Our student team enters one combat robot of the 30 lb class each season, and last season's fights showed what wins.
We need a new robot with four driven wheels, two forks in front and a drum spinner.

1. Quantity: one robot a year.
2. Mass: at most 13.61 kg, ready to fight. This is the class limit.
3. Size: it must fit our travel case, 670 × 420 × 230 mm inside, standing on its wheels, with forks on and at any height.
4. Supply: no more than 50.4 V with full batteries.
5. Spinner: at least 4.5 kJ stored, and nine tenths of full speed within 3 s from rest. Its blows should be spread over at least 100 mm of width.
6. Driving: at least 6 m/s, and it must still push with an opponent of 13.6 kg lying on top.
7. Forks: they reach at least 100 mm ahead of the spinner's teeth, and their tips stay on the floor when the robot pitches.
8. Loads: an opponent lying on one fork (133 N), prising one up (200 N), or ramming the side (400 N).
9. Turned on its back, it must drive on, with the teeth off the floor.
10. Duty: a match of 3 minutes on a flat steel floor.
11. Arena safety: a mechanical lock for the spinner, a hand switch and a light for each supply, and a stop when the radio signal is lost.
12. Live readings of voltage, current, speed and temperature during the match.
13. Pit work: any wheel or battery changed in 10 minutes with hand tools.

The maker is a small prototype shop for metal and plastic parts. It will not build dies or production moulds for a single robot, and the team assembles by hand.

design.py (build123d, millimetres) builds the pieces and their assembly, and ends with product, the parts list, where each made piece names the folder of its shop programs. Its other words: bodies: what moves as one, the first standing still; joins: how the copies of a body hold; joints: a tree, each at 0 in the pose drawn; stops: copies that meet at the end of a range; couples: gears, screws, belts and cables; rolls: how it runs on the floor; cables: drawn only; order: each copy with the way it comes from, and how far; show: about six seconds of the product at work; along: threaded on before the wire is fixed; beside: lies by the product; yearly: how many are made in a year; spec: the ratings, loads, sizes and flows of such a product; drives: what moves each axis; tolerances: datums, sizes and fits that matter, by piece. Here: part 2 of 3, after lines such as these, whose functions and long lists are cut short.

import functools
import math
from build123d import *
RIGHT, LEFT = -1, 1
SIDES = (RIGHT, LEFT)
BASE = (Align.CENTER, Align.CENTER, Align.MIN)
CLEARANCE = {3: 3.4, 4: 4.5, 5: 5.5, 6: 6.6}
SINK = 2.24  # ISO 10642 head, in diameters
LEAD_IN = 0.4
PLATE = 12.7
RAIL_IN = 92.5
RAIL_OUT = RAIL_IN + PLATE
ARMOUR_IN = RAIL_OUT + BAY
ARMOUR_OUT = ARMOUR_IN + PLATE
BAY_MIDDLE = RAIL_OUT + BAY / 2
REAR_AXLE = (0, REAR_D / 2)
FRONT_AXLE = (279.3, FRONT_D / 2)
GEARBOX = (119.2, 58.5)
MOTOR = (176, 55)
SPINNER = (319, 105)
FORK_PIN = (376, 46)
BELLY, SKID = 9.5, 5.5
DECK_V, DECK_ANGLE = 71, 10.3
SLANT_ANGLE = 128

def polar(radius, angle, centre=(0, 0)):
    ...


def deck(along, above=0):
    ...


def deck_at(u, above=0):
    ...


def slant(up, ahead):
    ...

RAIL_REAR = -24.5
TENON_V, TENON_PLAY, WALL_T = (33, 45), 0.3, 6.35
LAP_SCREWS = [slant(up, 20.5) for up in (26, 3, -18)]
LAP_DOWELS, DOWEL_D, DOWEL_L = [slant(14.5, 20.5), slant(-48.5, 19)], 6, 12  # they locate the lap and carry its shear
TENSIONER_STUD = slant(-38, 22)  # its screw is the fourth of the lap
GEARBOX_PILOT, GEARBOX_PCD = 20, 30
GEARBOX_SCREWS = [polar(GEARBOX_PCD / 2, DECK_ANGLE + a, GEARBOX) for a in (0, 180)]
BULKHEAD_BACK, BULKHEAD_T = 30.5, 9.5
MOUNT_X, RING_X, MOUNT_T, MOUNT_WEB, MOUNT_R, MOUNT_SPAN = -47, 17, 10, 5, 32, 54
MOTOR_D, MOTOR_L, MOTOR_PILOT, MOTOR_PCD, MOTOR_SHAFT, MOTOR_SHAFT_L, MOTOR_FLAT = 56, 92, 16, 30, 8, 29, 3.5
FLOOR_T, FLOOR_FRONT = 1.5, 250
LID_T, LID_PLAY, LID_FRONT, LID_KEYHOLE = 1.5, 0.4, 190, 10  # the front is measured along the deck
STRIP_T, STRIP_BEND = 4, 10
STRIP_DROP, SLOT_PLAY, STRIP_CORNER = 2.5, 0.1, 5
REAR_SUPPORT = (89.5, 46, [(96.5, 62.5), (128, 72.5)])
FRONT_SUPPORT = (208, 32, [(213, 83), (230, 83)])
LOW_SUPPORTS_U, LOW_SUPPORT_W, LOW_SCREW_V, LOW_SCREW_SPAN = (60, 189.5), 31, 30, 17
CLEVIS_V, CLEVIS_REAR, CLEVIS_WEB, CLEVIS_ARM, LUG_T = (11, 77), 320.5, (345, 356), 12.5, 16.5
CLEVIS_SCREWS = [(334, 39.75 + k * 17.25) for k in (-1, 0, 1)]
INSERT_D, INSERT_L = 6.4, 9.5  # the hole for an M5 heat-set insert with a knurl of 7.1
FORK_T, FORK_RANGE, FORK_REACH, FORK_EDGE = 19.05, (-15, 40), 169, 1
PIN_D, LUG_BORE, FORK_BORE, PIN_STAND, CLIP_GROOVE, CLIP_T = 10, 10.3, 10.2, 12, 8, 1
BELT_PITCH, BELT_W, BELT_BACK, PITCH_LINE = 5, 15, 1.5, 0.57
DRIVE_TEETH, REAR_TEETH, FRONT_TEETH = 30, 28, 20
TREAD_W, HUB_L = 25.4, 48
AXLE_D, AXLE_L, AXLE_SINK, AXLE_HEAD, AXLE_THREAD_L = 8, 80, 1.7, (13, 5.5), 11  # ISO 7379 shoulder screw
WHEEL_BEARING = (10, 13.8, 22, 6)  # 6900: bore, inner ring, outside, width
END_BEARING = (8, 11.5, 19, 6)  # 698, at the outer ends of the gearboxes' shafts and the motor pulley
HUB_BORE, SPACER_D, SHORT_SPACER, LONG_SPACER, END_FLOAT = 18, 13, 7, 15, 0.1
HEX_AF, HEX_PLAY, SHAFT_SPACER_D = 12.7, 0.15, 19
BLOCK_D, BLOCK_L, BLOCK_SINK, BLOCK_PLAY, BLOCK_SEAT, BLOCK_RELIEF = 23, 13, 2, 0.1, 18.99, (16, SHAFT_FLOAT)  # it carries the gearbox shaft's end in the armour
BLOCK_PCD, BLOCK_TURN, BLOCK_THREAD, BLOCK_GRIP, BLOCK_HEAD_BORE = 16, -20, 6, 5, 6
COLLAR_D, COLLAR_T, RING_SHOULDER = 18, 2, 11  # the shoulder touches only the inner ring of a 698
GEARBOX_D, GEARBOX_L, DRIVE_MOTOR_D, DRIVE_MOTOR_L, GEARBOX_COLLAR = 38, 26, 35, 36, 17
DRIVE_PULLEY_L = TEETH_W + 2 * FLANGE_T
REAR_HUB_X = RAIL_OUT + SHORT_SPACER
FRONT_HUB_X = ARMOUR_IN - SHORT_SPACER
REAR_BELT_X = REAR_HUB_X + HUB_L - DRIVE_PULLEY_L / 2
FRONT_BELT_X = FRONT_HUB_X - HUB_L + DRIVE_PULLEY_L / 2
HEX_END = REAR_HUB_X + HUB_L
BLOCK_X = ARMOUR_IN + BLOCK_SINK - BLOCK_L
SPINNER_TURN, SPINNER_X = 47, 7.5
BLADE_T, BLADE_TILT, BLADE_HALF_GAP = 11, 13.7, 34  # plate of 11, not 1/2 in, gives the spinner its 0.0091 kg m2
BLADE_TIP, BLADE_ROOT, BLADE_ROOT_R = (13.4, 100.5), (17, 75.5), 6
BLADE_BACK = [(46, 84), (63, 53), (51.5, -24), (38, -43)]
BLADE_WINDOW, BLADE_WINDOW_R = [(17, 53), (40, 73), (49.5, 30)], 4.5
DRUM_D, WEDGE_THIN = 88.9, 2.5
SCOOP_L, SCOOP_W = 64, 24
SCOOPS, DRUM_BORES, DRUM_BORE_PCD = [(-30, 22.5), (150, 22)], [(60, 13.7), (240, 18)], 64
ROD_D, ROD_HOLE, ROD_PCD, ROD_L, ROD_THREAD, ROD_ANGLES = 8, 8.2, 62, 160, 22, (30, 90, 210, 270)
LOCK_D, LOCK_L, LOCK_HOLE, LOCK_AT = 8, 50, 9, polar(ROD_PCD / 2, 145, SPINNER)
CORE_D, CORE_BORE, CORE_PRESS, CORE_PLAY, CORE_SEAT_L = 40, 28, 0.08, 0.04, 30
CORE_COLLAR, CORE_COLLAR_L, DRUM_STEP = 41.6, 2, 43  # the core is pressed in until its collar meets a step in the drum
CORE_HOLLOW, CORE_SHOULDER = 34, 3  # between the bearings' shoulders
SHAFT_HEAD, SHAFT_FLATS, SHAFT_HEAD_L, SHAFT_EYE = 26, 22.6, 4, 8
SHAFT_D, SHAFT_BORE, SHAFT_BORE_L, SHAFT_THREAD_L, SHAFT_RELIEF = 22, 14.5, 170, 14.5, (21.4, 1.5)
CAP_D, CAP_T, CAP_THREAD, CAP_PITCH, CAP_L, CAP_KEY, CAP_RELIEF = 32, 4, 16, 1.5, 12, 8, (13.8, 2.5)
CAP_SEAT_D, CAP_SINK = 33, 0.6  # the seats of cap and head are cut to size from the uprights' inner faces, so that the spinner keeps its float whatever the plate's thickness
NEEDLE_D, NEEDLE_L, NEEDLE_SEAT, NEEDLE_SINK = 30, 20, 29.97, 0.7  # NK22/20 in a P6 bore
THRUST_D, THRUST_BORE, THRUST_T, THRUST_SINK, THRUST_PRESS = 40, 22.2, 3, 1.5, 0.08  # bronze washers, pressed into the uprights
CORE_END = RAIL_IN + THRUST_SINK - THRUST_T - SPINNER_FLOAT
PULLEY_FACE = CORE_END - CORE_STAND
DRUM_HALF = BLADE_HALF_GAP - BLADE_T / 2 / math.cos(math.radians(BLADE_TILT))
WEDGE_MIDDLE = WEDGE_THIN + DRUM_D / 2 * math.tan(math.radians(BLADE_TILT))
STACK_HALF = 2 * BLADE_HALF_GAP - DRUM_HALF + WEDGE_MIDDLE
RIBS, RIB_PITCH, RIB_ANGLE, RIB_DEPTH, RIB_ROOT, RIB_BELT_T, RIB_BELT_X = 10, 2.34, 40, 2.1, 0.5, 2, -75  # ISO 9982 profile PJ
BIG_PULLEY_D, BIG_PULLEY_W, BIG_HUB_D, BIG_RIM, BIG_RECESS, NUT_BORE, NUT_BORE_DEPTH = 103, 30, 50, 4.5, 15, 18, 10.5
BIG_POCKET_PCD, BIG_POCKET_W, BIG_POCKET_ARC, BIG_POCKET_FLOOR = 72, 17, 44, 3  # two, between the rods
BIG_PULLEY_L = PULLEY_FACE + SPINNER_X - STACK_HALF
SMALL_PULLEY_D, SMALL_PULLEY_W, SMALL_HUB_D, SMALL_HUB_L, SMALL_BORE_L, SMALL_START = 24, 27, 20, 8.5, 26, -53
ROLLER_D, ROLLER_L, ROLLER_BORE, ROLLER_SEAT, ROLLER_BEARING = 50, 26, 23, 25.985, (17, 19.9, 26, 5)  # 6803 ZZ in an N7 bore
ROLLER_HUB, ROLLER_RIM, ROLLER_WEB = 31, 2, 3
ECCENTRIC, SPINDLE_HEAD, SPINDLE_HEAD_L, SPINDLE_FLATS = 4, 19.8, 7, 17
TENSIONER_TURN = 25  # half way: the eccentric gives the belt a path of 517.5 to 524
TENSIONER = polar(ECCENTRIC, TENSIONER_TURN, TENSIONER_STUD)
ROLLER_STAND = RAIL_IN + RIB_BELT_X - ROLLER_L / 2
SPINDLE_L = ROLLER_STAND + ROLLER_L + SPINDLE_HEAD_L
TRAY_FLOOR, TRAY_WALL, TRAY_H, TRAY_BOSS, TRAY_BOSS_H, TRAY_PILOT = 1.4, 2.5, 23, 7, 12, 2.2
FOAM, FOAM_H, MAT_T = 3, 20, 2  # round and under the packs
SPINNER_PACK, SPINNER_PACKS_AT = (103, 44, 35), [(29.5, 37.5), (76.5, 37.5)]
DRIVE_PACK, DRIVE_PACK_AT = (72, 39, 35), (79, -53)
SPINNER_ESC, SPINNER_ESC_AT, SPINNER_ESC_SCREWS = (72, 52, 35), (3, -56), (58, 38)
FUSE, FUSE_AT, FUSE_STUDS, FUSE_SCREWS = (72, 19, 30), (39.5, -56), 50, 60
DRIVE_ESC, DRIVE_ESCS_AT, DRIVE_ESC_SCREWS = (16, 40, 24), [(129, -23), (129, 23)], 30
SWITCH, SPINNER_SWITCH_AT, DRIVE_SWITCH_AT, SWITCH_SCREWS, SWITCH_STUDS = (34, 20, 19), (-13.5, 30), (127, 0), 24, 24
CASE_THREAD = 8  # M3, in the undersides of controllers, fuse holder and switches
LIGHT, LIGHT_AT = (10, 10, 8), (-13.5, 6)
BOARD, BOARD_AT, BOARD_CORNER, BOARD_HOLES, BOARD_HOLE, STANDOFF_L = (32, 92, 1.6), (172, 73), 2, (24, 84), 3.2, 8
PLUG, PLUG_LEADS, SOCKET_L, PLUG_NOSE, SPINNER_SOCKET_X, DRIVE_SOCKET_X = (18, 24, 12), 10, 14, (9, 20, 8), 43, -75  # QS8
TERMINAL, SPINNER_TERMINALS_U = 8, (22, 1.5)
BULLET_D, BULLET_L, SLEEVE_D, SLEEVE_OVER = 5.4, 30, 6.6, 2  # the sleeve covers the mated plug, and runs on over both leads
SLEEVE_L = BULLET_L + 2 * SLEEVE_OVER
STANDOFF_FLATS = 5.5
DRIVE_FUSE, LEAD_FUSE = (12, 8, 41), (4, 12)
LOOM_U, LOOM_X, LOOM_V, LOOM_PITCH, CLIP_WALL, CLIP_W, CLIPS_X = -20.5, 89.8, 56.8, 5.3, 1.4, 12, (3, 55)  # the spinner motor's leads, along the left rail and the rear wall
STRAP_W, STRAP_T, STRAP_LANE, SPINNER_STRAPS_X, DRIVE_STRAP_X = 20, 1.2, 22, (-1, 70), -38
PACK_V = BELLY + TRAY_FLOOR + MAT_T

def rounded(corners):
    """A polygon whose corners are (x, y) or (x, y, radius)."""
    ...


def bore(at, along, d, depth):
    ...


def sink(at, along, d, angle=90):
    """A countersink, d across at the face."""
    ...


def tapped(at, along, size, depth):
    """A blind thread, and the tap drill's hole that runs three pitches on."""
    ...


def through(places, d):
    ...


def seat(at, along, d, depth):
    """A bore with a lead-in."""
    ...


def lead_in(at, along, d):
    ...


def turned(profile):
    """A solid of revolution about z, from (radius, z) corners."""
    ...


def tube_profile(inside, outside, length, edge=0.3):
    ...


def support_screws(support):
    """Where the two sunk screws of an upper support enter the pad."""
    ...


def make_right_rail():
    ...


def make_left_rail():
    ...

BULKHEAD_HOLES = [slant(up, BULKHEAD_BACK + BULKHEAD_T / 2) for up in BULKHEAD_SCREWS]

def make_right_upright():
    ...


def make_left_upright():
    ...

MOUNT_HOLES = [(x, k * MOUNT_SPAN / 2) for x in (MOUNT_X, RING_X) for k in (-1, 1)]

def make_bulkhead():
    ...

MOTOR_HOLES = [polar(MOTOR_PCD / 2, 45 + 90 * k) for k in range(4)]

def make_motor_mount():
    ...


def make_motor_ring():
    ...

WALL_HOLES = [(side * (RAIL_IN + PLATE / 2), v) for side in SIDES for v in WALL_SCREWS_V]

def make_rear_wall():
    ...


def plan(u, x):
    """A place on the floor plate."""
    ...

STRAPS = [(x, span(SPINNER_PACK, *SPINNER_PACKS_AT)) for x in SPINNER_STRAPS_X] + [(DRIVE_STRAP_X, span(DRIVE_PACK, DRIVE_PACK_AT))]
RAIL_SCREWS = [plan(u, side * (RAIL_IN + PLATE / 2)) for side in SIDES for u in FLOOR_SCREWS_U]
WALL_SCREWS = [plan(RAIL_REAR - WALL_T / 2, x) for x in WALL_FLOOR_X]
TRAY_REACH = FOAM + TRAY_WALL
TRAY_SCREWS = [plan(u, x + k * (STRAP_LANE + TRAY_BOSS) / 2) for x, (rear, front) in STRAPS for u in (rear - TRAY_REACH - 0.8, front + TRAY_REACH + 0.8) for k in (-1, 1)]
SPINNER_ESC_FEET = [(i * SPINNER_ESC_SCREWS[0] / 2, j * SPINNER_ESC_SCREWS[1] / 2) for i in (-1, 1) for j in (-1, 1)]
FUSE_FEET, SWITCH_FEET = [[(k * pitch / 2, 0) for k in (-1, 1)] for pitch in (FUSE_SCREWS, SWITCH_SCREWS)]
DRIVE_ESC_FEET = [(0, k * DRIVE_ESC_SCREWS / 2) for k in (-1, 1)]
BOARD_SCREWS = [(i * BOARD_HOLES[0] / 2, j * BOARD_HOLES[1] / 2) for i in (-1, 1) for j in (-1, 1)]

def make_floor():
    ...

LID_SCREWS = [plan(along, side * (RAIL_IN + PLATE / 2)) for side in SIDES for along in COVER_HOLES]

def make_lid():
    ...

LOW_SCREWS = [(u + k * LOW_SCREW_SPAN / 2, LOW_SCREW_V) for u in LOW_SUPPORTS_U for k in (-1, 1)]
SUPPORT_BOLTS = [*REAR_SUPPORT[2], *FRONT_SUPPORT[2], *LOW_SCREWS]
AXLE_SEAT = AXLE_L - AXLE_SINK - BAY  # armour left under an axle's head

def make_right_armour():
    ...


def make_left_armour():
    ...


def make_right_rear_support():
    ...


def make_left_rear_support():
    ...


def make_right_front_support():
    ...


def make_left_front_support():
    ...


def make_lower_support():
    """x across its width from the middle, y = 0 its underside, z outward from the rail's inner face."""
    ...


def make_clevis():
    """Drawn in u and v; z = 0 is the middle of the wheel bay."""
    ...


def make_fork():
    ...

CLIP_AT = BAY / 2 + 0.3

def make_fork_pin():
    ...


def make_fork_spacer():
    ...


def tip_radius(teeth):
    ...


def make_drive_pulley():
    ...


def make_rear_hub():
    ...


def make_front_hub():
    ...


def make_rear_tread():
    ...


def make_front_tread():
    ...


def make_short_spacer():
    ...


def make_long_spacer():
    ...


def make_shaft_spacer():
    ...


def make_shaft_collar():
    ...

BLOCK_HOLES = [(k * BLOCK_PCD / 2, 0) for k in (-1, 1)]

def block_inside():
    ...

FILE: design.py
def make_bearing_block():
    """z = 0 is its open end."""
    r = (BLOCK_D - BLOCK_PLAY) / 2
    with BuildPart() as part:
        add(turned([*block_inside(), (0, block_inside()[-1][1]), (0, BLOCK_L), (r - LEAD_IN, BLOCK_L), (r, BLOCK_L - LEAD_IN), (r, 0.3), (r - 0.3, 0)]))
        for x, y in BLOCK_HOLES:
            tapped((x, y, BLOCK_L), (0, 0, -1), 3, BLOCK_THREAD)
    return part.part


# ---------------------------------------------------------------- spinner

def blade_blank():
    half_turn = lambda p: (-p[0], -p[1])
    with BuildSketch() as blank:
        with BuildLine():
            for turn in (lambda p: p, half_turn):
                a, b, c, d = [turn(p) for p in BLADE_BACK]
                crown = ThreePointArc(turn(BLADE_TIP), a, b)
                flank = TangentArc(b, c, tangent=crown % 1)
                TangentArc(c, d, tangent=flank % 1)
                Polyline(d, half_turn(turn(BLADE_ROOT)), half_turn(turn(BLADE_TIP)))
        make_face()
        for root in (BLADE_ROOT, half_turn(BLADE_ROOT)):
            fillet(blank.vertices().sort_by_distance((*root, 0))[0], BLADE_ROOT_R)
        with PolarLocations(0, 2):
            add(rounded([(*corner, BLADE_WINDOW_R) for corner in BLADE_WINDOW]), mode=Mode.SUBTRACT)
    return blank.sketch


RODS = [polar(ROD_PCD / 2, a) for a in ROD_ANGLES]
LOCK_HOLES = [polar(ROD_PCD / 2, ROD_ANGLES[0] + a) for a in (120, 300)]  # the two of a wedge's six holes that have no rod


def make_blade():
    """Flat, about its middle; the holes run along the spinner's axis, at the blade's tilt."""
    with BuildPart() as part:
        extrude(blade_blank(), BLADE_T / 2, both=True)
        with Locations(Rot(-BLADE_TILT, 0, 0)):
            Cylinder(CORE_D / 2, 60, mode=Mode.SUBTRACT)
            with Locations(RODS):
                Cylinder(ROD_HOLE / 2, 60, mode=Mode.SUBTRACT)
    return part.part


def leaning(z, tilt):
    return Plane(Location((0, 0, z), (tilt, 0, 0)))


def scoop():
    with BuildSketch() as shape:
        SlotOverall(SCOOP_L, SCOOP_W)
    return shape.sketch


def make_drum():
    with BuildPart() as part:
        Cylinder(DRUM_D / 2, 2 * DRUM_D)
        split(bisect_by=leaning(DRUM_HALF, BLADE_TILT), keep=Keep.BOTTOM)
        split(bisect_by=leaning(-DRUM_HALF, -BLADE_TILT), keep=Keep.TOP)
        bore((0, 0, -DRUM_D), (0, 0, 1), CORE_D, 2 * DRUM_D)
        for way in SIDES:
            bore((0, 0, way * CORE_SEAT_L / 2), (0, 0, way), DRUM_STEP, DRUM_D)
        for x, y in RODS:
            bore((x, y, -DRUM_D), (0, 0, 1), ROD_HOLE, 2 * DRUM_D)
        for angle, d in DRUM_BORES:
            bore((*polar(DRUM_BORE_PCD / 2, angle), -DRUM_D), (0, 0, 1), d, 2 * DRUM_D)
        for angle, deep in SCOOPS:
            floor = Plane((*polar(deep, angle), 0), x_dir=(*polar(1, angle + 90), 0), z_dir=(*polar(1, angle), 0))
            extrude(floor * scoop(), DRUM_D / 2, mode=Mode.SUBTRACT)
    return part.part


def make_wedge():
    """z = 0 is its square, outer face."""
    with BuildPart() as part:
        Cylinder(DRUM_D / 2, 2 * WEDGE_MIDDLE, align=BASE)
        chamfer(part.edges().sort_by(Axis.Z)[0], 0.5)
        split(bisect_by=leaning(WEDGE_MIDDLE, -BLADE_TILT), keep=Keep.BOTTOM)
        through([(0, 0)], CORE_D)
        lead_in((0, 0, 0), (0, 0, 1), CORE_D)
        through(RODS, ROD_HOLE)
        through(LOCK_HOLES, LOCK_HOLE)
    return part.part


def make_rod():
    """Threaded M8 at both ends and drawn to 18 kN: the four hold the stack shut to 960 N m, and at full speed each blade tries to stand up with 670."""
    r = ROD_D / 2
    return turned([(0, -ROD_L), (r - 0.9, -ROD_L), (r, 0.9 - ROD_L), (r, -0.9), (r - 0.9, 0), (0, 0)])


def core_outside():
    """From the right end, z = 0. The drum is pressed on the land; all else slides."""
    r, land, length = (CORE_D - CORE_PLAY) / 2, (CORE_D + CORE_PRESS) / 2, 2 * CORE_END
    a, b = [CORE_END + SPINNER_X + k * CORE_SEAT_L / 2 for k in (-1, 1)]
    collar = [(r, a - CORE_COLLAR_L), (CORE_COLLAR / 2, a - CORE_COLLAR_L), (CORE_COLLAR / 2, a)]
    return [(r - 0.5, 0), (r, 0.5), *collar, (land, a), (land, b), (r, b + 1), (r, length - 0.5), (r - 0.5, length)]


HOLLOW_FROM = NEEDLE_SINK + NEEDLE_L + CORE_SHOULDER


def core_seat():
    return [(NEEDLE_SEAT / 2 + 0.5, 0), (NEEDLE_SEAT / 2, 0.5), (NEEDLE_SEAT / 2, NEEDLE_SINK + NEEDLE_L), (CORE_BORE / 2, NEEDLE_SINK + NEEDLE_L)]


def make_core():
    inside = [*core_seat(), (CORE_BORE / 2, HOLLOW_FROM), (CORE_HOLLOW / 2, HOLLOW_FROM)]
    return turned(core_outside() + [(r, 2 * CORE_END - z) for r, z in inside] + inside[::-1])


def rib_places(middle):
    return [middle + (k - (RIBS - 1) / 2) * RIB_PITCH for k in range(RIBS)]


def ribbed(radius, middle):
    """The PJ grooves of a pulley's profile, with z rising."""
    root, mouth = RIB_ROOT / 2, RIB_ROOT / 2 + RIB_DEPTH * math.tan(math.radians(RIB_ANGLE / 2))
    return [p for z in rib_places(middle) for p in ((radius, z - mouth), (radius - RIB_DEPTH, z - root), (radius - RIB_DEPTH, z + root), (radius, z + mouth))]


BIG_RIBS_AT = PULLEY_FACE + RIB_BELT_X


def pulley_pocket(angle):
    with BuildSketch() as shape:
        SlotArc(CenterArc((0, 0), BIG_POCKET_PCD / 2, angle - BIG_POCKET_ARC / 2, BIG_POCKET_ARC, mode=Mode.PRIVATE), BIG_POCKET_W)
    return shape.sketch


PULLEY_POCKETS = [math.degrees(math.atan2(y, -x)) for x, y in LOCK_HOLES]


def make_spinner_pulley():
    """z = 0 is its outer face."""
    r, hub = BIG_PULLEY_D / 2, BIG_HUB_D / 2
    with BuildPart() as part:
        add(turned([(0, 0), (r - 0.3, 0), (r, 0.3), *ribbed(r, BIG_RIBS_AT), (r, BIG_PULLEY_W - 0.3), (r - 0.3, BIG_PULLEY_W), (r - BIG_RIM, BIG_PULLEY_W),
                    (r - BIG_RIM, BIG_PULLEY_W - BIG_RECESS), (hub, BIG_PULLEY_W - BIG_RECESS), (hub, BIG_PULLEY_L - 0.3), (hub - 0.3, BIG_PULLEY_L), (0, BIG_PULLEY_L)]))
        through([(0, 0)], CORE_D)
        lead_in((0, 0, BIG_PULLEY_L), (0, 0, -1), CORE_D)
        through([(-x, y) for x, y in RODS], ROD_HOLE)
        for x, y in RODS:
            bore((-x, y, 0), (0, 0, 1), NUT_BORE, NUT_BORE_DEPTH)
        for angle in PULLEY_POCKETS:
            extrude(pulley_pocket(angle).moved(Pos(0, 0, BIG_POCKET_FLOOR)), BIG_PULLEY_W, dir=(0, 0, 1), mode=Mode.SUBTRACT)
    return part.part


SHAFT_L = 2 * RAIL_OUT - CAP_SINK
SHAFT_PLAY, HEAD_PLAY, FLATS_PLAY, SHAFT_CENTRE = 0.02, 0.2, 0.3, 17.5


def make_spinner_shaft():
    """From the head, z = 0. The needles run on its ground skin; its head and its cap tie the uprights together."""
    r, head, relief, neck = (SHAFT_D - SHAFT_PLAY) / 2, (SHAFT_HEAD - HEAD_PLAY) / 2, SHAFT_RELIEF[0] / 2, SHAFT_HEAD_L + SHAFT_RELIEF[1]
    with BuildPart() as part:
        add(turned([(0, 0), (head - 0.3, 0), (head, 0.3), (head, SHAFT_HEAD_L), (relief, SHAFT_HEAD_L), (relief, neck), (r, neck), (r, SHAFT_L - 0.8), (r - 0.8, SHAFT_L), (0, SHAFT_L)]))
        bore((0, 0, 0), (0, 0, 1), SHAFT_EYE, SHAFT_L)
        sink((0, 0, 0), (0, 0, 1), SHAFT_EYE + 3, 60)
        bore((0, 0, SHAFT_L), (0, 0, -1), SHAFT_BORE, SHAFT_BORE_L)
        sink((0, 0, SHAFT_L - SHAFT_BORE_L), (0, 0, -1), SHAFT_BORE, 140)
        bore((0, 0, SHAFT_L), (0, 0, -1), CAP_THREAD, SHAFT_THREAD_L)
        sink((0, 0, SHAFT_L), (0, 0, -1), SHAFT_CENTRE, 60)
        with Locations([(side * ((SHAFT_FLATS - FLATS_PLAY) / 2 + 2), 0, 0) for side in SIDES]):
            Box(4, SHAFT_HEAD, SHAFT_HEAD_L, align=BASE, mode=Mode.SUBTRACT)
    return part.part


def make_shaft_cap():
    """It screws into the shaft, M16 x 1.5, and seats on the shaft's end, so that it cannot pinch the spinner. z = 0 is its underside."""
    r, flange, relief = CAP_THREAD / 2, CAP_D / 2, CAP_RELIEF[0] / 2
    with BuildPart() as part:
        add(turned([(0, -CAP_L), (r - 1, -CAP_L), (r, 1 - CAP_L), (r, -CAP_RELIEF[1]), (relief, -CAP_RELIEF[1]), (relief, 0), (flange, 0), (flange, CAP_T - 1), (flange - 1, CAP_T), (0, CAP_T)]))
        key_socket(CAP_T, CAP_KEY + 0.1, CAP_T + CAP_L)
    return part.part


def make_thrust_bearing():
    """A plain washer, greased; the core's end touches it only under a side load."""
    return turned(tube_profile(THRUST_BORE, THRUST_D + THRUST_PRESS, THRUST_T))


SMALL_RIBS_AT = SMALL_START - RIB_BELT_X
SMALL_SHOULDER = RAIL_IN + SMALL_START
SMALL_L = SMALL_SHOULDER + END_BEARING[3]
SET_SCREW_AT = SMALL_HUB_L / 2
STUB_D = END_BEARING[0] + 0.005  # k5


def make_motor_pulley():
    """From the motor's end, z = 0. Its stub runs in the outboard bearing."""
    r, hub, stub, end = SMALL_PULLEY_D / 2, SMALL_HUB_D / 2, STUB_D / 2, SMALL_HUB_L + SMALL_PULLEY_W
    with BuildPart() as part:
        add(turned([(0, 0), (hub - 0.3, 0), (hub, 0.3), (hub, SMALL_HUB_L), (r, SMALL_HUB_L), *ribbed(r, SMALL_RIBS_AT), (r, end), (RING_SHOULDER / 2, end),
                    (RING_SHOULDER / 2, SMALL_SHOULDER), (stub, SMALL_SHOULDER), (stub, SMALL_L - 0.4), (stub - 0.4, SMALL_L), (0, SMALL_L)]))
        seat((0, 0, 0), (0, 0, 1), MOTOR_SHAFT, SMALL_BORE_L)
        for angle in (0, 90):
            bore((0, 0, SET_SCREW_AT), (*polar(1, angle), 0), 4, r)
    return part.part


def roller_inside():
    seat_r, width = ROLLER_SEAT / 2, ROLLER_BEARING[3]
    return [(seat_r + 0.3, 0), (seat_r, 0.3), (seat_r, width), (ROLLER_BORE / 2, width)]


ROLLER_RECESS = (ROLLER_L - ROLLER_WEB) / 2


def make_idler_roller():
    r = ROLLER_D / 2
    with BuildPart() as part:
        add(turned([(r - 0.3, 0), (r, 0.3), (r, ROLLER_L - 0.3), (r - 0.3, ROLLER_L), *[(x, ROLLER_L - z) for x, z in roller_inside()], *roller_inside()[::-1]]))
        with BuildSketch(Plane.XY, Plane.XY.offset(ROLLER_L - ROLLER_RECESS)):
            Circle(r - ROLLER_RIM)
            Circle(ROLLER_HUB / 2, mode=Mode.SUBTRACT)
        extrude(amount=ROLLER_RECESS, mode=Mode.SUBTRACT)
    return part.part


SPINDLE_D = ROLLER_BEARING[0] - 0.01  # g6


def make_idler_spindle():
    """An eccentric: turned by its flats it sets the belt's tension, and its screw clamps it to the frame."""
    r, head, neck = SPINDLE_D / 2, SPINDLE_HEAD / 2, SPINDLE_L - SPINDLE_HEAD_L
    with BuildPart() as part:
        add(turned([(0, 0), (r - 0.4, 0), (r, 0.4), (r, neck), (head, neck), (head, SPINDLE_L), (0, SPINDLE_L)]))
        through([(ECCENTRIC, 0)], CLEARANCE[6])
        with Locations([(0, side * (SPINDLE_FLATS / 2 + 2), SPINDLE_L - SPINDLE_HEAD_L / 2 + 0.4) for side in SIDES]):
            Box(SPINDLE_HEAD, 4, SPINDLE_HEAD_L - 0.8, mode=Mode.SUBTRACT)
    return part.part


IDLER_SPACER_BORE, IDLER_SPACER_L, IDLER_SLEEVE_L = ROLLER_BEARING[0] + 0.1, ROLLER_STAND - END_FLOAT, ROLLER_L - 2 * ROLLER_BEARING[3]


def make_idler_spacer():
    return turned(tube_profile(IDLER_SPACER_BORE, SPINDLE_HEAD, IDLER_SPACER_L, 0.2))


def make_idler_sleeve():
    return turned(tube_profile(IDLER_SPACER_BORE, SPINDLE_HEAD, IDLER_SLEEVE_L, 0.2))


# ---------------------------------------------------------------- electrics

PACKS = [(SPINNER_PACK, at) for at in SPINNER_PACKS_AT] + [(DRIVE_PACK, DRIVE_PACK_AT)]
PACK_CORNER = 3


def round_packs(margin):
    """The packs' plan with a margin round it, as far as the foam reaches toward the rails."""
    reach = SPINNER_PACKS_AT[0][1] + SPINNER_PACK[0] / 2 + FOAM
    with BuildSketch() as shape:
        for size, at in PACKS:
            with Locations(plan(*at)):
                Rectangle(size[0] + 2 * margin, size[1] + 2 * margin)
        Rectangle(2 * reach, 2 * FLOOR_FRONT, mode=Mode.INTERSECT)
    return shape.sketch


def make_buffer_tray():
    """It is screwed to the floor, and the straps pass under its walls."""
    with BuildPart() as part:
        extrude(round_packs(TRAY_REACH), TRAY_H)
        with Locations(TRAY_SCREWS):
            Cylinder(TRAY_BOSS / 2, TRAY_BOSS_H, align=BASE)
        extrude(round_packs(FOAM).moved(Pos(0, 0, TRAY_FLOOR)), TRAY_H, mode=Mode.SUBTRACT)
        for x, (rear, front) in STRAPS:
            with Locations(plan((rear + front) / 2, x)):
                Box(STRAP_LANE - 0.4, front - rear + 2 * TRAY_REACH, TRAY_FLOOR, align=BASE, mode=Mode.SUBTRACT)
        for x, y in TRAY_SCREWS:
            bore((x, y, 0), (0, 0, 1), TRAY_PILOT, TRAY_BOSS_H)
    return part.part


def make_pack_mat():
    with BuildPart() as part:
        extrude(round_packs(FOAM), MAT_T)
    return part.part


def buffer_blank():
    with BuildSketch() as blank:
        add(round_packs(FOAM))
        for size, at in PACKS:
            with Locations(plan(*at)):
                RectangleRounded(*size[:2], PACK_CORNER, mode=Mode.SUBTRACT)
    return blank.sketch


def make_pack_buffer():
    """Closed-cell foam: it pads the packs, and gives way to one that is 2 oversize or swollen."""
    with BuildPart() as part:
        extrude(buffer_blank(), FOAM_H)
    return part.part


def make_telemetry_board():
    with BuildPart() as part:
        with BuildSketch():
            RectangleRounded(*BOARD[:2], BOARD_CORNER)
        extrude(amount=BOARD[2])
        through(BOARD_SCREWS, BOARD_HOLE)
    return part.part


# ---------------------------------------------------------------- bought parts

def key_socket(z, across_flats, depth):
    with BuildSketch() as hexagon:
        RegularPolygon(across_flats / 2, 6, major_radius=False)
    extrude(hexagon.sketch.moved(Pos(0, 0, z)), -depth, mode=Mode.SUBTRACT)


def shank(d, length):
    return [(0, -length), (0.4 * d, -length), (d / 2, 0.1 * d - length)]


@functools.cache
def make_button_screw(d, length):
    head, key = {3: (5.7, 2), 4: (7.6, 2.5), 5: (9.5, 3), 6: (10.5, 4)}[d]
    r, h = head / 2, 0.55 * d
    with BuildPart() as part:
        with BuildSketch(Plane.XZ):
            with BuildLine():
                Polyline((0.5 * r, h), (0, h), *shank(d, length), (d / 2, 0), (r, 0), (r, 0.15 * h))
                ThreePointArc((r, 0.15 * h), (0.8 * r, 0.62 * h), (0.5 * r, h))
            make_face()
        revolve(axis=Axis.Z)
        key_socket(h, key, 0.6 * h)
    return part.part


@functools.cache
def make_sunk_screw(d, length):
    r = SINK * d / 2
    with BuildPart() as part:
        add(turned([*shank(d, length), (d / 2, d / 2 - r), (r, 0), (0, 0)]))
        key_socket(0, {4: 2.5, 5: 3}[d], 0.45 * d)
    return part.part


@functools.cache
def make_socket_screw(d, length):
    head, key = {3: (5.5, 2.5), 8: (13, 6)}[d]
    with BuildPart() as part:
        add(turned([*shank(d, length), (d / 2, 0), (head / 2, 0), (head / 2, 0.9 * d), (head / 2 - 0.1 * d, d), (0, d)]))
        key_socket(d, key, 0.55 * d)
    return part.part


def make_tapping_screw():
    """2.9 x 9.5, pan head."""
    with BuildPart() as part:
        add(turned([(0, -9.5), (0.3, -9.5), (1.45, -7.2), (1.45, 0), (2.75, 0), (2.75, 1.4), (1.8, 2.4), (0, 2.4)]))
        key_socket(2.4, 2, 1.3)
    return part.part


def make_dowel():
    r = DOWEL_D / 2 + 0.004  # m6
    return turned([(0, 0), (r - 0.4, 0), (r, 1), (r, DOWEL_L - 1), (r - 0.4, DOWEL_L), (0, DOWEL_L)])


def make_set_screw(d, length):
    with BuildPart() as part:
        add(turned([*shank(d, length), (d / 2, 0), (0, 0)]))
        key_socket(0, d / 2, d / 2)
    return part.part


def make_lock_nut(d):
    flats, high, total, collar = {5: (8, 4.7, 6.2, 7.4), 8: (13, 6.8, 9.2, 12.2)}[d]
    with BuildPart() as part:
        with BuildSketch():
            RegularPolygon(flats / 2, 6, major_radius=False)
        extrude(amount=high)
        Cylinder(collar / 2, total, align=BASE)
        through([(0, 0)], d)
    return part.part


def make_ring(inside, outside, width):
    return turned([(inside / 2, 0), (outside / 2, 0), (outside / 2, width), (inside / 2, width)])


def make_bearing_rings(bearing):
    inside, ring, outside, width = bearing
    return make_ring(inside, ring, width), make_ring(ring + 0.5, outside, width)


def make_clip():
    with BuildPart() as part:
        add(make_ring(CLIP_GROOVE, 2 * CLIP_GROOVE, CLIP_T))
        with BuildSketch():
            Polygon((0, -3.3), (4, -3.3), (9, -5), (9, 5), (4, 3.3), (0, 3.3), align=None)
        extrude(amount=CLIP_T, mode=Mode.SUBTRACT)
    return part.part


def make_axle():
    r, head = AXLE_D / 2 - 0.01, AXLE_HEAD[0] / 2
    with BuildPart() as part:
        add(turned([*shank(6, AXLE_L + AXLE_THREAD_L), (3, -AXLE_L), (r, -AXLE_L), (r, 0), (head, 0), (head, AXLE_HEAD[1] - 0.5), (head - 0.5, AXLE_HEAD[1]), (0, AXLE_HEAD[1])]))
        key_socket(AXLE_HEAD[1], 4, 3.3)
    return part.part


def make_gearmotor():
    """Gearbox and motor behind the mounting face, z = 0."""
    box, can, end = GEARBOX_D / 2, DRIVE_MOTOR_D / 2, -GEARBOX_L - DRIVE_MOTOR_L
    rings = [p for z in (end + 3, end + 5, end + 26, end + 28) for p in ((can, z), (can - 0.4, z), (can - 0.4, z + 1), (can, z + 1))]
    with BuildPart() as part:
        add(turned([(0, end), (can - 1, end), (can, end + 1), *rings, (can, -GEARBOX_L), (box, -GEARBOX_L), (box, 0), (GEARBOX_PILOT / 2 - 0.03, 0), (GEARBOX_PILOT / 2 - 0.03, 3), (0, 3)]))
        bore((0, 0, 3), (0, 0, -1), GEARBOX_COLLAR + 0.1, 15)
        for k in (-1, 1):
            bore((k * GEARBOX_PCD / 2, 0, 0), (0, 0, -1), 4, 10)
    return part.part


def make_gearbox_shaft():
    """The hexagon ends in a journal for the outer bearing."""
    length, r, end = HEX_END - RAIL_IN, END_BEARING[0] / 2 - 0.005, BLOCK_X + END_BEARING[3] - RAIL_IN
    with BuildPart() as part:
        with BuildSketch():
            RegularPolygon(HEX_AF / 2, 6, major_radius=False)
        extrude(amount=length)
        with Locations((0, 0, -11.9)):
            Cylinder(GEARBOX_COLLAR / 2, 11.9 + PLATE, align=BASE)
        add(turned([(0, length), (r, length), (r, end - 0.6), (r - 0.6, end), (0, end)]))
    return part.part


def make_spinner_motor():
    r, pilot = MOTOR_D / 2 - 0.03, MOTOR_PILOT / 2 - 0.03
    with BuildPart() as part:
        add(turned([(0, -MOTOR_L), (r - 2, -MOTOR_L), (r, 2 - MOTOR_L), (r, -0.5), (r - 0.5, 0), (pilot, 0), (pilot, 2), (0, 2)]))
        bore((0, 0, 2), (0, 0, -1), MOTOR_SHAFT + 0.06, MOTOR_L - 6)
        bore((0, 0, -12), (0, 0, -1), 26, MOTOR_L - 24)
        for x, y in MOTOR_HOLES:
            bore((x, y, 0), (0, 0, -1), 4, 8)
    return part.part


def make_spinner_rotor():
    r = MOTOR_SHAFT / 2 - 0.01
    with BuildPart() as part:
        add(turned([(0, 5 - MOTOR_L), (r, 5 - MOTOR_L), (r, 12.1 - MOTOR_L), (12.5, 12.1 - MOTOR_L), (12.5, -12.1), (r, -12.1), (r, MOTOR_SHAFT_L - 0.5), (r - 0.5, MOTOR_SHAFT_L), (0, MOTOR_SHAFT_L)]))
        with Locations((MOTOR_FLAT, 0, 5)):
            Box(2, MOTOR_SHAFT, MOTOR_SHAFT_L, align=(Align.MIN, Align.CENTER, Align.MIN), mode=Mode.SUBTRACT)
    return part.part


def loop(wheels):
    """What a cord encloses that runs anticlockwise round (centre, radius); a wheel outside the loop has a negative radius."""
    runs = []
    for (a, ra), (b, rb) in zip(wheels, wheels[1:] + wheels[:1]):
        heading = math.degrees(math.atan2(b[1] - a[1], b[0] - a[0]) - math.asin((rb - ra) / math.dist(a, b)))
        runs.append((polar(ra, heading - 90, a), polar(rb, heading - 90, b), heading))
    with BuildSketch() as inside:
        with BuildLine():
            for (start, end, heading), (following, _, _) in zip(runs, runs[1:] + runs[:1]):
                Line(start, end)
                TangentArc(end, following, tangent=polar(1, heading))
        make_face()
    return inside.sketch


def make_belt(wheels, thickness, width):
    """Only the belt's back is drawn, on the tips of the pulleys, without teeth or ribs"""
    with BuildPart() as part:
        extrude(loop([(c, r + thickness if r > 0 else r) for c, r in wheels]), width / 2, both=True)
        extrude(loop([(c, r if r > 0 else r - thickness) for c, r in wheels]), width / 2, both=True, mode=Mode.SUBTRACT)
    return part.part


REAR_BELT = [(REAR_AXLE, tip_radius(REAR_TEETH)), (GEARBOX, tip_radius(DRIVE_TEETH))]
FRONT_BELT = [(GEARBOX, tip_radius(DRIVE_TEETH)), (FRONT_AXLE, tip_radius(FRONT_TEETH))]
SPINNER_BELT = [(MOTOR, SMALL_PULLEY_D / 2), (TENSIONER, -ROLLER_D / 2), (SPINNER, BIG_PULLEY_D / 2)]


def case(size, radius, feet=()):
    with BuildPart() as part:
        Box(*size, align=BASE)
        fillet(part.edges().filter_by(Axis.Z), radius)
        chamfer(part.edges().group_by(Axis.Z)[-1], 0.6)
        for x, y in feet:
            bore((x, y, 0), (0, 0, 1), 3, CASE_THREAD)
    return part.part


def plug_nose(grip=0):
    """Keyed by two cut corners."""
    length, width, high = PLUG_NOSE
    with BuildPart() as part:
        Box(length, width + grip, high + grip, align=(Align.MIN, Align.CENTER, Align.CENTER))
        chamfer(part.edges().filter_by(Axis.X).group_by(Axis.Y)[-1], 2.5)
    return part.part


def make_pack(size, mouth):
    """A lithium polymer pack; its socket lies on top, and opens toward -x at mouth."""
    with BuildPart() as part:
        add(case(size, PACK_CORNER))
        with Locations((mouth, 0, size[2] + PLUG[2] / 2)):
            Box(SOCKET_L, *PLUG[1:], align=(Align.MIN, Align.CENTER, Align.CENTER))
            add(plug_nose(), mode=Mode.SUBTRACT)
    return part.part


def make_pack_plug():
    with BuildPart() as part:
        Box(*PLUG, align=(Align.MAX, Align.CENTER, Align.CENTER))
        chamfer(part.edges().filter_by(Axis.X), 1.5)
        add(plug_nose(0.04))
    return part.part


TERMINAL_TOP = TRAY_FLOOR + MAT_T + SPINNER_PACK[2] + (PLUG[2] + TERMINAL) / 2  # level with the packs' leads

def make_spinner_controller():
    _, length, high = SPINNER_ESC
    with BuildPart() as part:
        add(case(SPINNER_ESC, 4, SPINNER_ESC_FEET))
        with Locations([(0, SPINNER_ESC_AT[0] - u, high) for u in SPINNER_TERMINALS_U]):
            Box(TERMINAL, TERMINAL, TERMINAL_TOP - high, align=BASE)
        with Locations([(0, y, 19) for y in (-length / 2, length / 2)]), GridLocations(5, 0, 12, 1):  # cooling ribs
            Box(2.5, 4, 16, align=BASE, mode=Mode.SUBTRACT)
    return part.part


def make_fuse():
    with BuildPart() as part:
        add(case(FUSE, 3, FUSE_FEET))
        with Locations((0, 0, FUSE[2])), GridLocations(FUSE_STUDS, 0, 2, 1):
            Box(TERMINAL + 2, TERMINAL, TERMINAL_TOP - FUSE[2], align=BASE)
    return part.part


SWITCH_STUD_H = 3


def make_switch():
    """A screw switch, turned from above with a hexagon key."""
    with BuildPart() as part:
        add(case(SWITCH, 2, SWITCH_FEET))
        with Locations((0, 0, SWITCH[2])):
            Cylinder(5.5, SWITCH_STUD_H + 1, align=BASE)
            with GridLocations(SWITCH_STUDS, 0, 2, 1):
                Cylinder(TERMINAL / 2, SWITCH_STUD_H, align=BASE)
        key_socket(SWITCH[2] + SWITCH_STUD_H + 1, 4, 4)
    return part.part


def make_power_light():
    with BuildPart() as part:
        add(case(LIGHT, 1))
        with Locations((0, 0, LIGHT[2])):
            Sphere(3.5)
    return part.part


def make_strap(rear, front):
    """A hook-and-loop strap round the packs and the tray's walls; it lies on top of the floor."""
    half, high = (front - rear) / 2, TRAY_FLOOR + MAT_T + SPINNER_PACK[2]
    side = [(half + TRAY_REACH, TRAY_FLOOR), (half + TRAY_REACH, TRAY_H), (half, high)]
    inside = rounded([*side, *[(-y, z) for y, z in reversed(side)]])
    with BuildPart() as part:
        with BuildSketch(Plane.YZ):
            add(inside)
            offset(amount=STRAP_T)
            add(inside, mode=Mode.SUBTRACT)
        extrude(amount=STRAP_W / 2, both=True)
    return part.part


def make_standoff():
    with BuildPart() as part:
        with BuildSketch():
            RegularPolygon(STANDOFF_FLATS / 2, 6, major_radius=False)
        extrude(amount=STANDOFF_L)
        through([(0, 0)], 3)
    return part.part


def make_drive_fuse():
    """A sleeved MIDI fuse, on the plus contact of the drive pack's plug."""
    return case(DRIVE_FUSE, 2.5)


def make_lead_fuse():
    """A sleeved wire-ended fuse, on the side of the controller from which a thin lead starts."""
    return turned([(0, 0), (LEAD_FUSE[0] / 2, 0), (LEAD_FUSE[0] / 2, LEAD_FUSE[1]), (0, LEAD_FUSE[1])])


def make_cable_clip():
    """About the middle of its three leads; its back is stuck to the rear wall."""
    back, high = LOOM_U - RAIL_REAR, 3 * LOOM_PITCH
    with BuildPart() as part:
        Box(CLIP_W, 2 * back, high + 2 * CLIP_WALL)
        Box(CLIP_W, 2 * (back - CLIP_WALL), high, mode=Mode.SUBTRACT)
        with Locations((0, -back, high / 2 - 2)):
            Box(CLIP_W, 2 * CLIP_WALL, 3, mode=Mode.SUBTRACT)
    return part.part


def make_bullet():
    """Plug and socket, drawn mated as one"""
    return turned([(0, 0), (BULLET_D / 2, 0), (BULLET_D / 2, BULLET_L), (0, BULLET_L)])


# ---------------------------------------------------------------- places

def across(place, x, way=RIGHT, turn=0):
    """At (u, v) and x, with z toward the side named. Toward the right, a piece's x and y are u and v."""
    return Location(Plane((x, -place[0], place[1]), x_dir=(0, way, 0), z_dir=(way, 0, 0))) * Rot(0, 0, turn)


def standing(place, v, turn=0):
    """At (u, x), on the height v."""
    return Location((*plan(*place), v), (0, 0, turn))


def below(x, y, v):
    """A screw put in from underneath."""
    return Location((x, y, v), (180, 0, 0))


ORIGIN = (0, 0)
SPIN = across(SPINNER, SPINNER_X, RIGHT, SPINNER_TURN)
FLIP = Rot(0, 180, 0)
BULKHEAD_PLACE = Location(Plane((0, -slant(0, BULKHEAD_BACK)[0], slant(0, BULKHEAD_BACK)[1]), x_dir=(1, 0, 0), z_dir=(0, *polar(1, 270 - SLANT_ANGLE))))
MOTOR_PLACE = across(MOTOR, MOUNT_X, RIGHT, SLANT_ANGLE - 90)
SMALL_PLACE = across(MOTOR, SMALL_START, RIGHT, SLANT_ANGLE - 90)
REAR_HUBS = [across(REAR_AXLE, side * REAR_HUB_X, side) for side in SIDES]
FRONT_HUBS = [across(FRONT_AXLE, side * FRONT_HUB_X, -side) for side in SIDES]
GEARMOTORS = [across(GEARBOX, side * RAIL_IN, side, -side * DECK_ANGLE) for side in SIDES]
SPINDLE = across(TENSIONER, -RAIL_IN, LEFT, -TENSIONER_TURN)
BLOCKS = [across(GEARBOX, side * BLOCK_X, side, -side * BLOCK_TURN) for side in SIDES]
HUB_BEARINGS = [hub * Pos(0, 0, z) for hub in REAR_HUBS + FRONT_HUBS for z in (0, HUB_L - WHEEL_BEARING[3])]
ROLLER_BEARINGS = [SPINDLE * Pos(0, 0, ROLLER_STAND + z) for z in (0, ROLLER_L - ROLLER_BEARING[3])]
OUTBOARD = across(MOTOR, -RAIL_IN)
LID_PLACE = Location((0, 0, DECK_V), (-DECK_ANGLE, 0, 0))
CLEVIS_FACES = [(side, x, way) for side in SIDES for x, way in ((side * ARMOUR_IN, side), (side * RAIL_OUT, -side))]
ROD_END = PULLEY_FACE + SPINNER_X - NUT_BORE_DEPTH  # under the nuts in the pulley, along the spinner's z
LID_V = PACK_V + SPINNER_PACK[2]
LEAD_V = LID_V + PLUG[2] / 2
BOARD_V = BELLY + STANDOFF_L
BOARD_PLACE = standing(BOARD_AT, BOARD_V)
PACK_PLUGS = [standing((u, SPINNER_SOCKET_X), LEAD_V) for u, _ in SPINNER_PACKS_AT] + [standing((DRIVE_PACK_AT[0], DRIVE_SOCKET_X), LEAD_V, 180)]
PLUG_X, DRIVE_PLUG_X = SPINNER_SOCKET_X - PLUG[0], DRIVE_SOCKET_X + PLUG[0]
# Minus is the contact on a plug's keyed side: the rear one on the spinner packs, and the front one on the drive pack, which lies turned round
(REAR_MINUS, REAR_PLUS), (FRONT_MINUS, FRONT_PLUS), (DRIVE_MINUS, DRIVE_PLUS) = [[-(plug * Pos(0, k * PLUG_LEADS / 2)).position.Y for k in (1, -1)] for plug in PACK_PLUGS]
FUSE_IN, FUSE_OUT = [FUSE_AT[1] + k * FUSE_STUDS / 2 for k in (1, -1)]
SWITCH_V, DRIVE_ESC_V = BELLY + SWITCH[2] + SWITCH_STUD_H, BELLY + DRIVE_ESC[2]
SPINNER_IN, SPINNER_OUT = [SPINNER_SWITCH_AT[1] + k * SWITCH_STUDS / 2 for k in (-1, 1)]
DRIVE_IN, DRIVE_OUT = [DRIVE_SWITCH_AT[0] + k * SWITCH_STUDS / 2 for k in (-1, 1)]
ESC_END, STRIP_U, DUCT_X = SPINNER_ESC_AT[1] + SPINNER_ESC[0] / 2, SPINNER_SWITCH_AT[0], RAIL_IN - 1.9
TERMINAL_X, LEFT_ESC_SIDE, DRIVE_ESC_END = SPINNER_ESC_AT[1] + TERMINAL / 2, DRIVE_ESCS_AT[1][1] + DRIVE_ESC[0] / 2, DRIVE_ESCS_AT[1][0] + DRIVE_ESC[1] / 2
LIGHT_FEED, BOARD_FEED = (STRIP_U + 2, ESC_END, 14), (122, LEFT_ESC_SIDE, 30)


def spot(u, x, v):
    return Vector(x, -u, v)


def motor_lead(corners, plug_from):
    """A phase lead in two lengths, and the place of the bullet plug between them, which starts at a corner and points to the next."""
    points = [spot(*corner) for corner in corners]
    start, way = points[plug_from], (points[plug_from + 1] - points[plug_from]).normalized()
    return points[:plug_from + 1], [start + way * BULLET_L, *points[plug_from + 1:]], Location(Plane(start, z_dir=way))


def drive_lead(side, k):
    """Up from the foot of a drive motor, inward through its plug just under the deck, and down to its controller."""
    u = 103 + 7 * k
    can, top = GEARBOX[1] + math.sqrt((DRIVE_MOTOR_D / 2) ** 2 - (u - GEARBOX[0]) ** 2), deck_at(u, -SLEEVE_D / 2)[1]
    return motor_lead([*[(u, side * x, v) for x, v in ((65, can), (65, top), (54.5, top), (11, top))], (112 + 5 * k, side * 18, DRIVE_ESC_V)], 2)


def spinner_lead(k):
    """From the spinner motor's end, through its plug over the left gearbox, and round the packs along rail and rear wall."""
    x, (u, v), high = 72 + 7.5 * k, polar(15, 115 + 40 * k, MOTOR), LOOM_V + (1 - k) * LOOM_PITCH
    return motor_lead([(u, MOUNT_X + MOTOR_L, v), (u, x, v), (151, x, 84), (140, x, 84), (103, x, 84), (82, LOOM_X, 83 - 10.5 * k), (50, LOOM_X, high),
                        (LOOM_U, LOOM_X, high), (LOOM_U, -40 + 14 * k, high), (-18.5, -58 + 14 * k, BELLY + SPINNER_ESC[2])], 3)


# Red, blue and black mark the drive motors' phases, and yellow, red and green the spinner's
DRIVE_LEADS = [drive_lead(side, k) for side in SIDES for k in (2, 1, 0)]
SPINNER_LEADS = [spinner_lead(k) for k in range(3)]
BULLETS = [place for _, _, place in DRIVE_LEADS + SPINNER_LEADS]
SLEEVE_COLOURS = 2 * ["Red", "Blue", "Black"] + ["Yellow", "Red", "Green"]


def sleeves(colour):
    return [place * Pos(0, 0, -SLEEVE_OVER) for place, marked in zip(BULLETS, SLEEVE_COLOURS) if marked == colour]


if __name__ == "__main__":
    button, sunk, socket = make_button_screw, make_sunk_screw, make_socket_screw
    inner_6900, outer_6900 = make_bearing_rings(WHEEL_BEARING)
    inner_698, outer_698 = make_bearing_rings(END_BEARING)
    inner_6803, outer_6803 = make_bearing_rings(ROLLER_BEARING)
    lower_support, clevis, fork, fork_pin, fork_spacer, clip = make_lower_support(), make_clevis(), make_fork(), make_fork_pin(), make_fork_spacer(), make_clip()
    rear_hub, front_hub, rear_tread, front_tread, axle = make_rear_hub(), make_front_hub(), make_rear_tread(), make_front_tread(), make_axle()
    short_spacer, long_spacer, shaft_spacer, shaft_collar, bearing_block = make_short_spacer(), make_long_spacer(), make_shaft_spacer(), make_shaft_collar(), make_bearing_block()
    gearmotor, gearbox_shaft, drive_pulley = make_gearmotor(), make_gearbox_shaft(), make_drive_pulley()
    rear_belt, front_belt = make_belt(REAR_BELT, BELT_BACK, BELT_W), make_belt(FRONT_BELT, BELT_BACK, BELT_W)
    blade, wedge, rod, rod_nut, armour_nut = make_blade(), make_wedge(), make_rod(), make_lock_nut(8), make_lock_nut(5)
    set_screw, tapping_screw, dowel, lead_fuse = make_set_screw(4, 6), make_tapping_screw(), make_dowel(), make_lead_fuse()
    needle, thrust_bearing, insert = make_ring(SHAFT_D + 0.02, NEEDLE_D, NEEDLE_L), make_thrust_bearing(), make_ring(5, INSERT_D, -INSERT_L)
    spinner_pack, pack_plug, switch, drive_controller = make_pack(SPINNER_PACK, SPINNER_SOCKET_X - SPINNER_PACKS_AT[0][1]), make_pack_plug(), make_switch(), case(DRIVE_ESC, 2, DRIVE_ESC_FEET)
    spinner_strap, standoff, bullet, sleeve = make_strap(*STRAPS[0][1]), make_standoff(), make_bullet(), make_ring(BULLET_D, SLEEVE_D, SLEEVE_L)

    assembly = Compound(children=[
        across(ORIGIN, -RAIL_IN) * make_right_rail(),  # Right rail-1
        across(ORIGIN, RAIL_IN) * make_left_rail(),  # Left rail-1
        across(ORIGIN, -RAIL_IN) * make_right_upright(),  # Right upright-1
        across(ORIGIN, RAIL_IN) * make_left_upright(),  # Left upright-1
        *[across(p, -RAIL_IN, LEFT) * button(6, 12) for p in LAP_SCREWS],  # Lap screw
        *[across(p, RAIL_IN, RIGHT) * button(6, 12) for p in (*LAP_SCREWS, TENSIONER_STUD)],  # Lap screw
        *[across(p, side * (RAIL_IN + (PLATE - DOWEL_L) / 2), side) * dowel for side in SIDES for p in LAP_DOWELS],  # Lap dowel
        BULKHEAD_PLACE * make_bulkhead(),  # Bulkhead-1
        *[across(p, side * RAIL_OUT, side) * button(5, 25) for side in SIDES for p in BULKHEAD_HOLES],  # Bulkhead screw
        Location((0, WALL_T - RAIL_REAR, 0), (90, 0, 0)) * make_rear_wall(),  # Rear wall-1
        *[Location((x, WALL_T - RAIL_REAR, v), (-90, 0, 0)) * button(4, 16) for x, v in WALL_HOLES],  # Wall screw
        Pos(0, 0, BELLY - FLOOR_T) * make_floor(),  # Floor-1
        *[below(x, y, BELLY - FLOOR_T) * button(4, 10) for x, y in RAIL_SCREWS],  # Floor screw
        *[below(x, y, BELLY - FLOOR_T) * button(3, 8) for x, y in WALL_SCREWS],  # Small floor screw
        LID_PLACE * make_lid(),  # Lid-1
        *[LID_PLACE * Pos(x, y, LID_T) * button(4, 8) for x, y in LID_SCREWS],  # Lid screw

        across(ORIGIN, -ARMOUR_IN) * make_right_armour(),  # Right armour-1
        across(ORIGIN, ARMOUR_IN) * make_left_armour(),  # Left armour-1
        across(deck(REAR_SUPPORT[0], -STRIP_DROP), -RAIL_IN, RIGHT, DECK_ANGLE) * make_right_rear_support(),  # Right rear support-1
        across(deck(REAR_SUPPORT[0], -STRIP_DROP), RAIL_IN, RIGHT, DECK_ANGLE) * make_left_rear_support(),  # Left rear support-1
        across(deck(FRONT_SUPPORT[0], -STRIP_DROP), -RAIL_IN, RIGHT, DECK_ANGLE) * make_right_front_support(),  # Right front support-1
        across(deck(FRONT_SUPPORT[0], -STRIP_DROP), RAIL_IN, RIGHT, DECK_ANGLE) * make_left_front_support(),  # Left front support-1
        *[across((u, SKID), side * RAIL_IN, side) * lower_support for side in SIDES for u in LOW_SUPPORTS_U],  # Lower support
        *[across(p, side * (RAIL_IN + PLATE / 2), RIGHT, DECK_ANGLE) * Rot(-90, 0, 0) * sunk(4, 20) for side in SIDES for p in support_screws(REAR_SUPPORT) + support_screws(FRONT_SUPPORT)],  # Upper support screw
        *[below(*plan(u, side * (RAIL_IN + PLATE / 2)), SKID) * sunk(4, 12) for side in SIDES for u, _ in LOW_SCREWS],  # Lower support screw
        *[across(p, side * ARMOUR_OUT, side) * button(5, 25) for side in SIDES for p in SUPPORT_BOLTS],  # Armour screw
        *[across(p, side * (ARMOUR_IN - STRIP_T), -side) * armour_nut for side in SIDES for p in SUPPORT_BOLTS],  # Armour nut

        *[across(ORIGIN, side * BAY_MIDDLE) * clevis for side in SIDES],  # Clevis
        *[across(p, x, way) * insert for _, x, way in CLEVIS_FACES for p in CLEVIS_SCREWS],  # Clevis insert
        *[across(p, x + way * PLATE, way) * button(5, 20) for _, x, way in CLEVIS_FACES for p in CLEVIS_SCREWS],  # Clevis screw
        *[across(FORK_PIN, side * BAY_MIDDLE + FORK_T / 2) * fork for side in SIDES],  # Fork
        *[across(FORK_PIN, side * BAY_MIDDLE) * fork_pin for side in SIDES],  # Fork pin
        *[across(FORK_PIN, x - way * (LUG_T + 0.05), -way) * fork_spacer for _, x, way in CLEVIS_FACES],  # Fork spacer
        *[across(FORK_PIN, side * BAY_MIDDLE + way * (CLIP_AT + 0.025), way, -90) * clip for side, _, way in CLEVIS_FACES],  # Pin clip

        *[place * gearmotor for place in GEARMOTORS],  # Gearmotor
        *[place * gearbox_shaft for place in GEARMOTORS],  # Gearbox shaft
        *[across(p, side * RAIL_OUT, side) * button(4, 20) for side in SIDES for p in GEARBOX_SCREWS],  # Gearbox screw
        *[place * Pos(0, 0, PLATE) * shaft_spacer for place in GEARMOTORS],  # Shaft spacer
        *[place * Pos(0, 0, x - DRIVE_PULLEY_L / 2 - RAIL_IN) * drive_pulley for place in GEARMOTORS for x in (FRONT_BELT_X, REAR_BELT_X)],  # Drive pulley
        *[place * Pos(0, 0, HEX_END - RAIL_IN) * shaft_collar for place in GEARMOTORS],  # Shaft collar
        *[place * bearing_block for place in BLOCKS],  # Bearing block
        *[place * inner_698 for place in BLOCKS],  # Shaft bearing inner
        *[place * outer_698 for place in BLOCKS],  # Shaft bearing outer
        *[place * Pos(x, y, BLOCK_L + BLOCK_GRIP) * socket(3, 10) for place in BLOCKS for x, y in BLOCK_HOLES],  # Block screw
        *[place * rear_hub for place in REAR_HUBS],  # Rear hub
        *[place * rear_tread for place in REAR_HUBS],  # Rear tread
        *[place * front_hub for place in FRONT_HUBS],  # Front hub
        *[place * front_tread for place in FRONT_HUBS],  # Front tread
        *[place * inner_6900 for place in HUB_BEARINGS],  # Wheel bearing inner
        *[place * outer_6900 for place in HUB_BEARINGS],  # Wheel bearing outer
        *[place * FLIP * short_spacer for place in REAR_HUBS + FRONT_HUBS],  # Short spacer
        *[place * Pos(0, 0, HUB_L) * long_spacer for place in REAR_HUBS + FRONT_HUBS],  # Long spacer
        *[across(p, side * (ARMOUR_IN + AXLE_SEAT), side) * axle for p in (REAR_AXLE, FRONT_AXLE) for side in SIDES],  # Axle
        *[across(ORIGIN, side * REAR_BELT_X) * rear_belt for side in SIDES],  # Rear belt
        *[across(ORIGIN, side * FRONT_BELT_X) * front_belt for side in SIDES],  # Front belt

        SPIN * make_drum(),  # Drum-1
        SPIN * Pos(0, 0, BLADE_HALF_GAP) * Rot(BLADE_TILT, 0, 0) * blade,  # Blade-1
        SPIN * Pos(0, 0, -BLADE_HALF_GAP) * Rot(-BLADE_TILT, 0, 0) * Rot(0, 0, 180) * blade,  # Blade-2
        SPIN * Pos(0, 0, STACK_HALF) * FLIP * wedge,  # Wedge-1
        SPIN * Pos(0, 0, -STACK_HALF) * wedge,  # Wedge-2
        SPIN * Pos(0, 0, CORE_END + SPINNER_X) * FLIP * make_core(),  # Core-1
        SPIN * Pos(0, 0, PULLEY_FACE + SPINNER_X) * FLIP * make_spinner_pulley(),  # Spinner pulley-1
        *[SPIN * Pos(x, y, (ROD_END - STACK_HALF + ROD_L) / 2) * rod for x, y in RODS],  # Rod
        *[SPIN * Pos(x, y, ROD_END) * rod_nut for x, y in RODS],  # Rod nut
        *[SPIN * Pos(x, y, -STACK_HALF) * FLIP * rod_nut for x, y in RODS],  # Rod nut
        *[across(SPINNER, side * (CORE_END - NEEDLE_SINK), -side) * needle for side in SIDES],  # Needle bearing
        *[across(SPINNER, side * (RAIL_IN + THRUST_SINK), -side) * thrust_bearing for side in SIDES],  # Thrust bearing
        across(SPINNER, -RAIL_OUT, LEFT) * make_spinner_shaft(),  # Spinner shaft-1
        across(SPINNER, RAIL_OUT - CAP_SINK, LEFT) * make_shaft_cap(),  # Shaft cap-1
        below(*plan(GEARBOX[0], ARMOUR_OUT + 15), LOCK_D) * socket(LOCK_D, LOCK_L),  # Weapon lock-1

        MOTOR_PLACE * make_spinner_motor(),  # Spinner motor-1
        MOTOR_PLACE * make_spinner_rotor(),  # Spinner rotor-1
        MOTOR_PLACE * Pos(0, 0, MOUNT_WEB - MOUNT_T) * make_motor_mount(),  # Motor mount-1
        MOTOR_PLACE * Pos(0, 0, MOUNT_X - RING_X - MOUNT_T / 2) * make_motor_ring(),  # Motor ring-1
        *[MOTOR_PLACE * Pos(x, y, MOUNT_WEB) * button(4, 10) for x, y in MOTOR_HOLES],  # Motor screw
        *[BULKHEAD_PLACE * Pos(x, y, BULKHEAD_T) * sunk(5, 20) for x, y in MOUNT_HOLES],  # Mount screw
        SMALL_PLACE * make_motor_pulley(),  # Motor pulley-1
        *[SMALL_PLACE * Rot(0, 0, a) * Pos(r + 6, 0, SET_SCREW_AT) * Rot(0, 90, 0) * set_screw for a, r in ((0, MOTOR_FLAT), (90, MOTOR_SHAFT / 2))],  # Set screw
        OUTBOARD * inner_698,  # Outboard bearing inner-1
        OUTBOARD * outer_698,  # Outboard bearing outer-1
        SPINDLE * make_idler_spindle(),  # Idler spindle-1
        SPINDLE * make_idler_spacer(),  # Idler spacer-1
        SPINDLE * Pos(0, 0, ROLLER_STAND + ROLLER_BEARING[3]) * make_idler_sleeve(),  # Idler sleeve-1
        SPINDLE * Pos(0, 0, ROLLER_STAND) * make_idler_roller(),  # Idler roller-1
        *[place * inner_6803 for place in ROLLER_BEARINGS],  # Idler bearing inner
        *[place * outer_6803 for place in ROLLER_BEARINGS],  # Idler bearing outer
        SPINDLE * Pos(ECCENTRIC, 0, SPINDLE_L) * button(6, 50),  # Idler screw-1
        across(ORIGIN, RIB_BELT_X) * make_belt(SPINNER_BELT, RIB_BELT_T, RIBS * RIB_PITCH),  # Spinner belt-1

        Pos(0, 0, BELLY) * make_buffer_tray(),  # Buffer tray-1
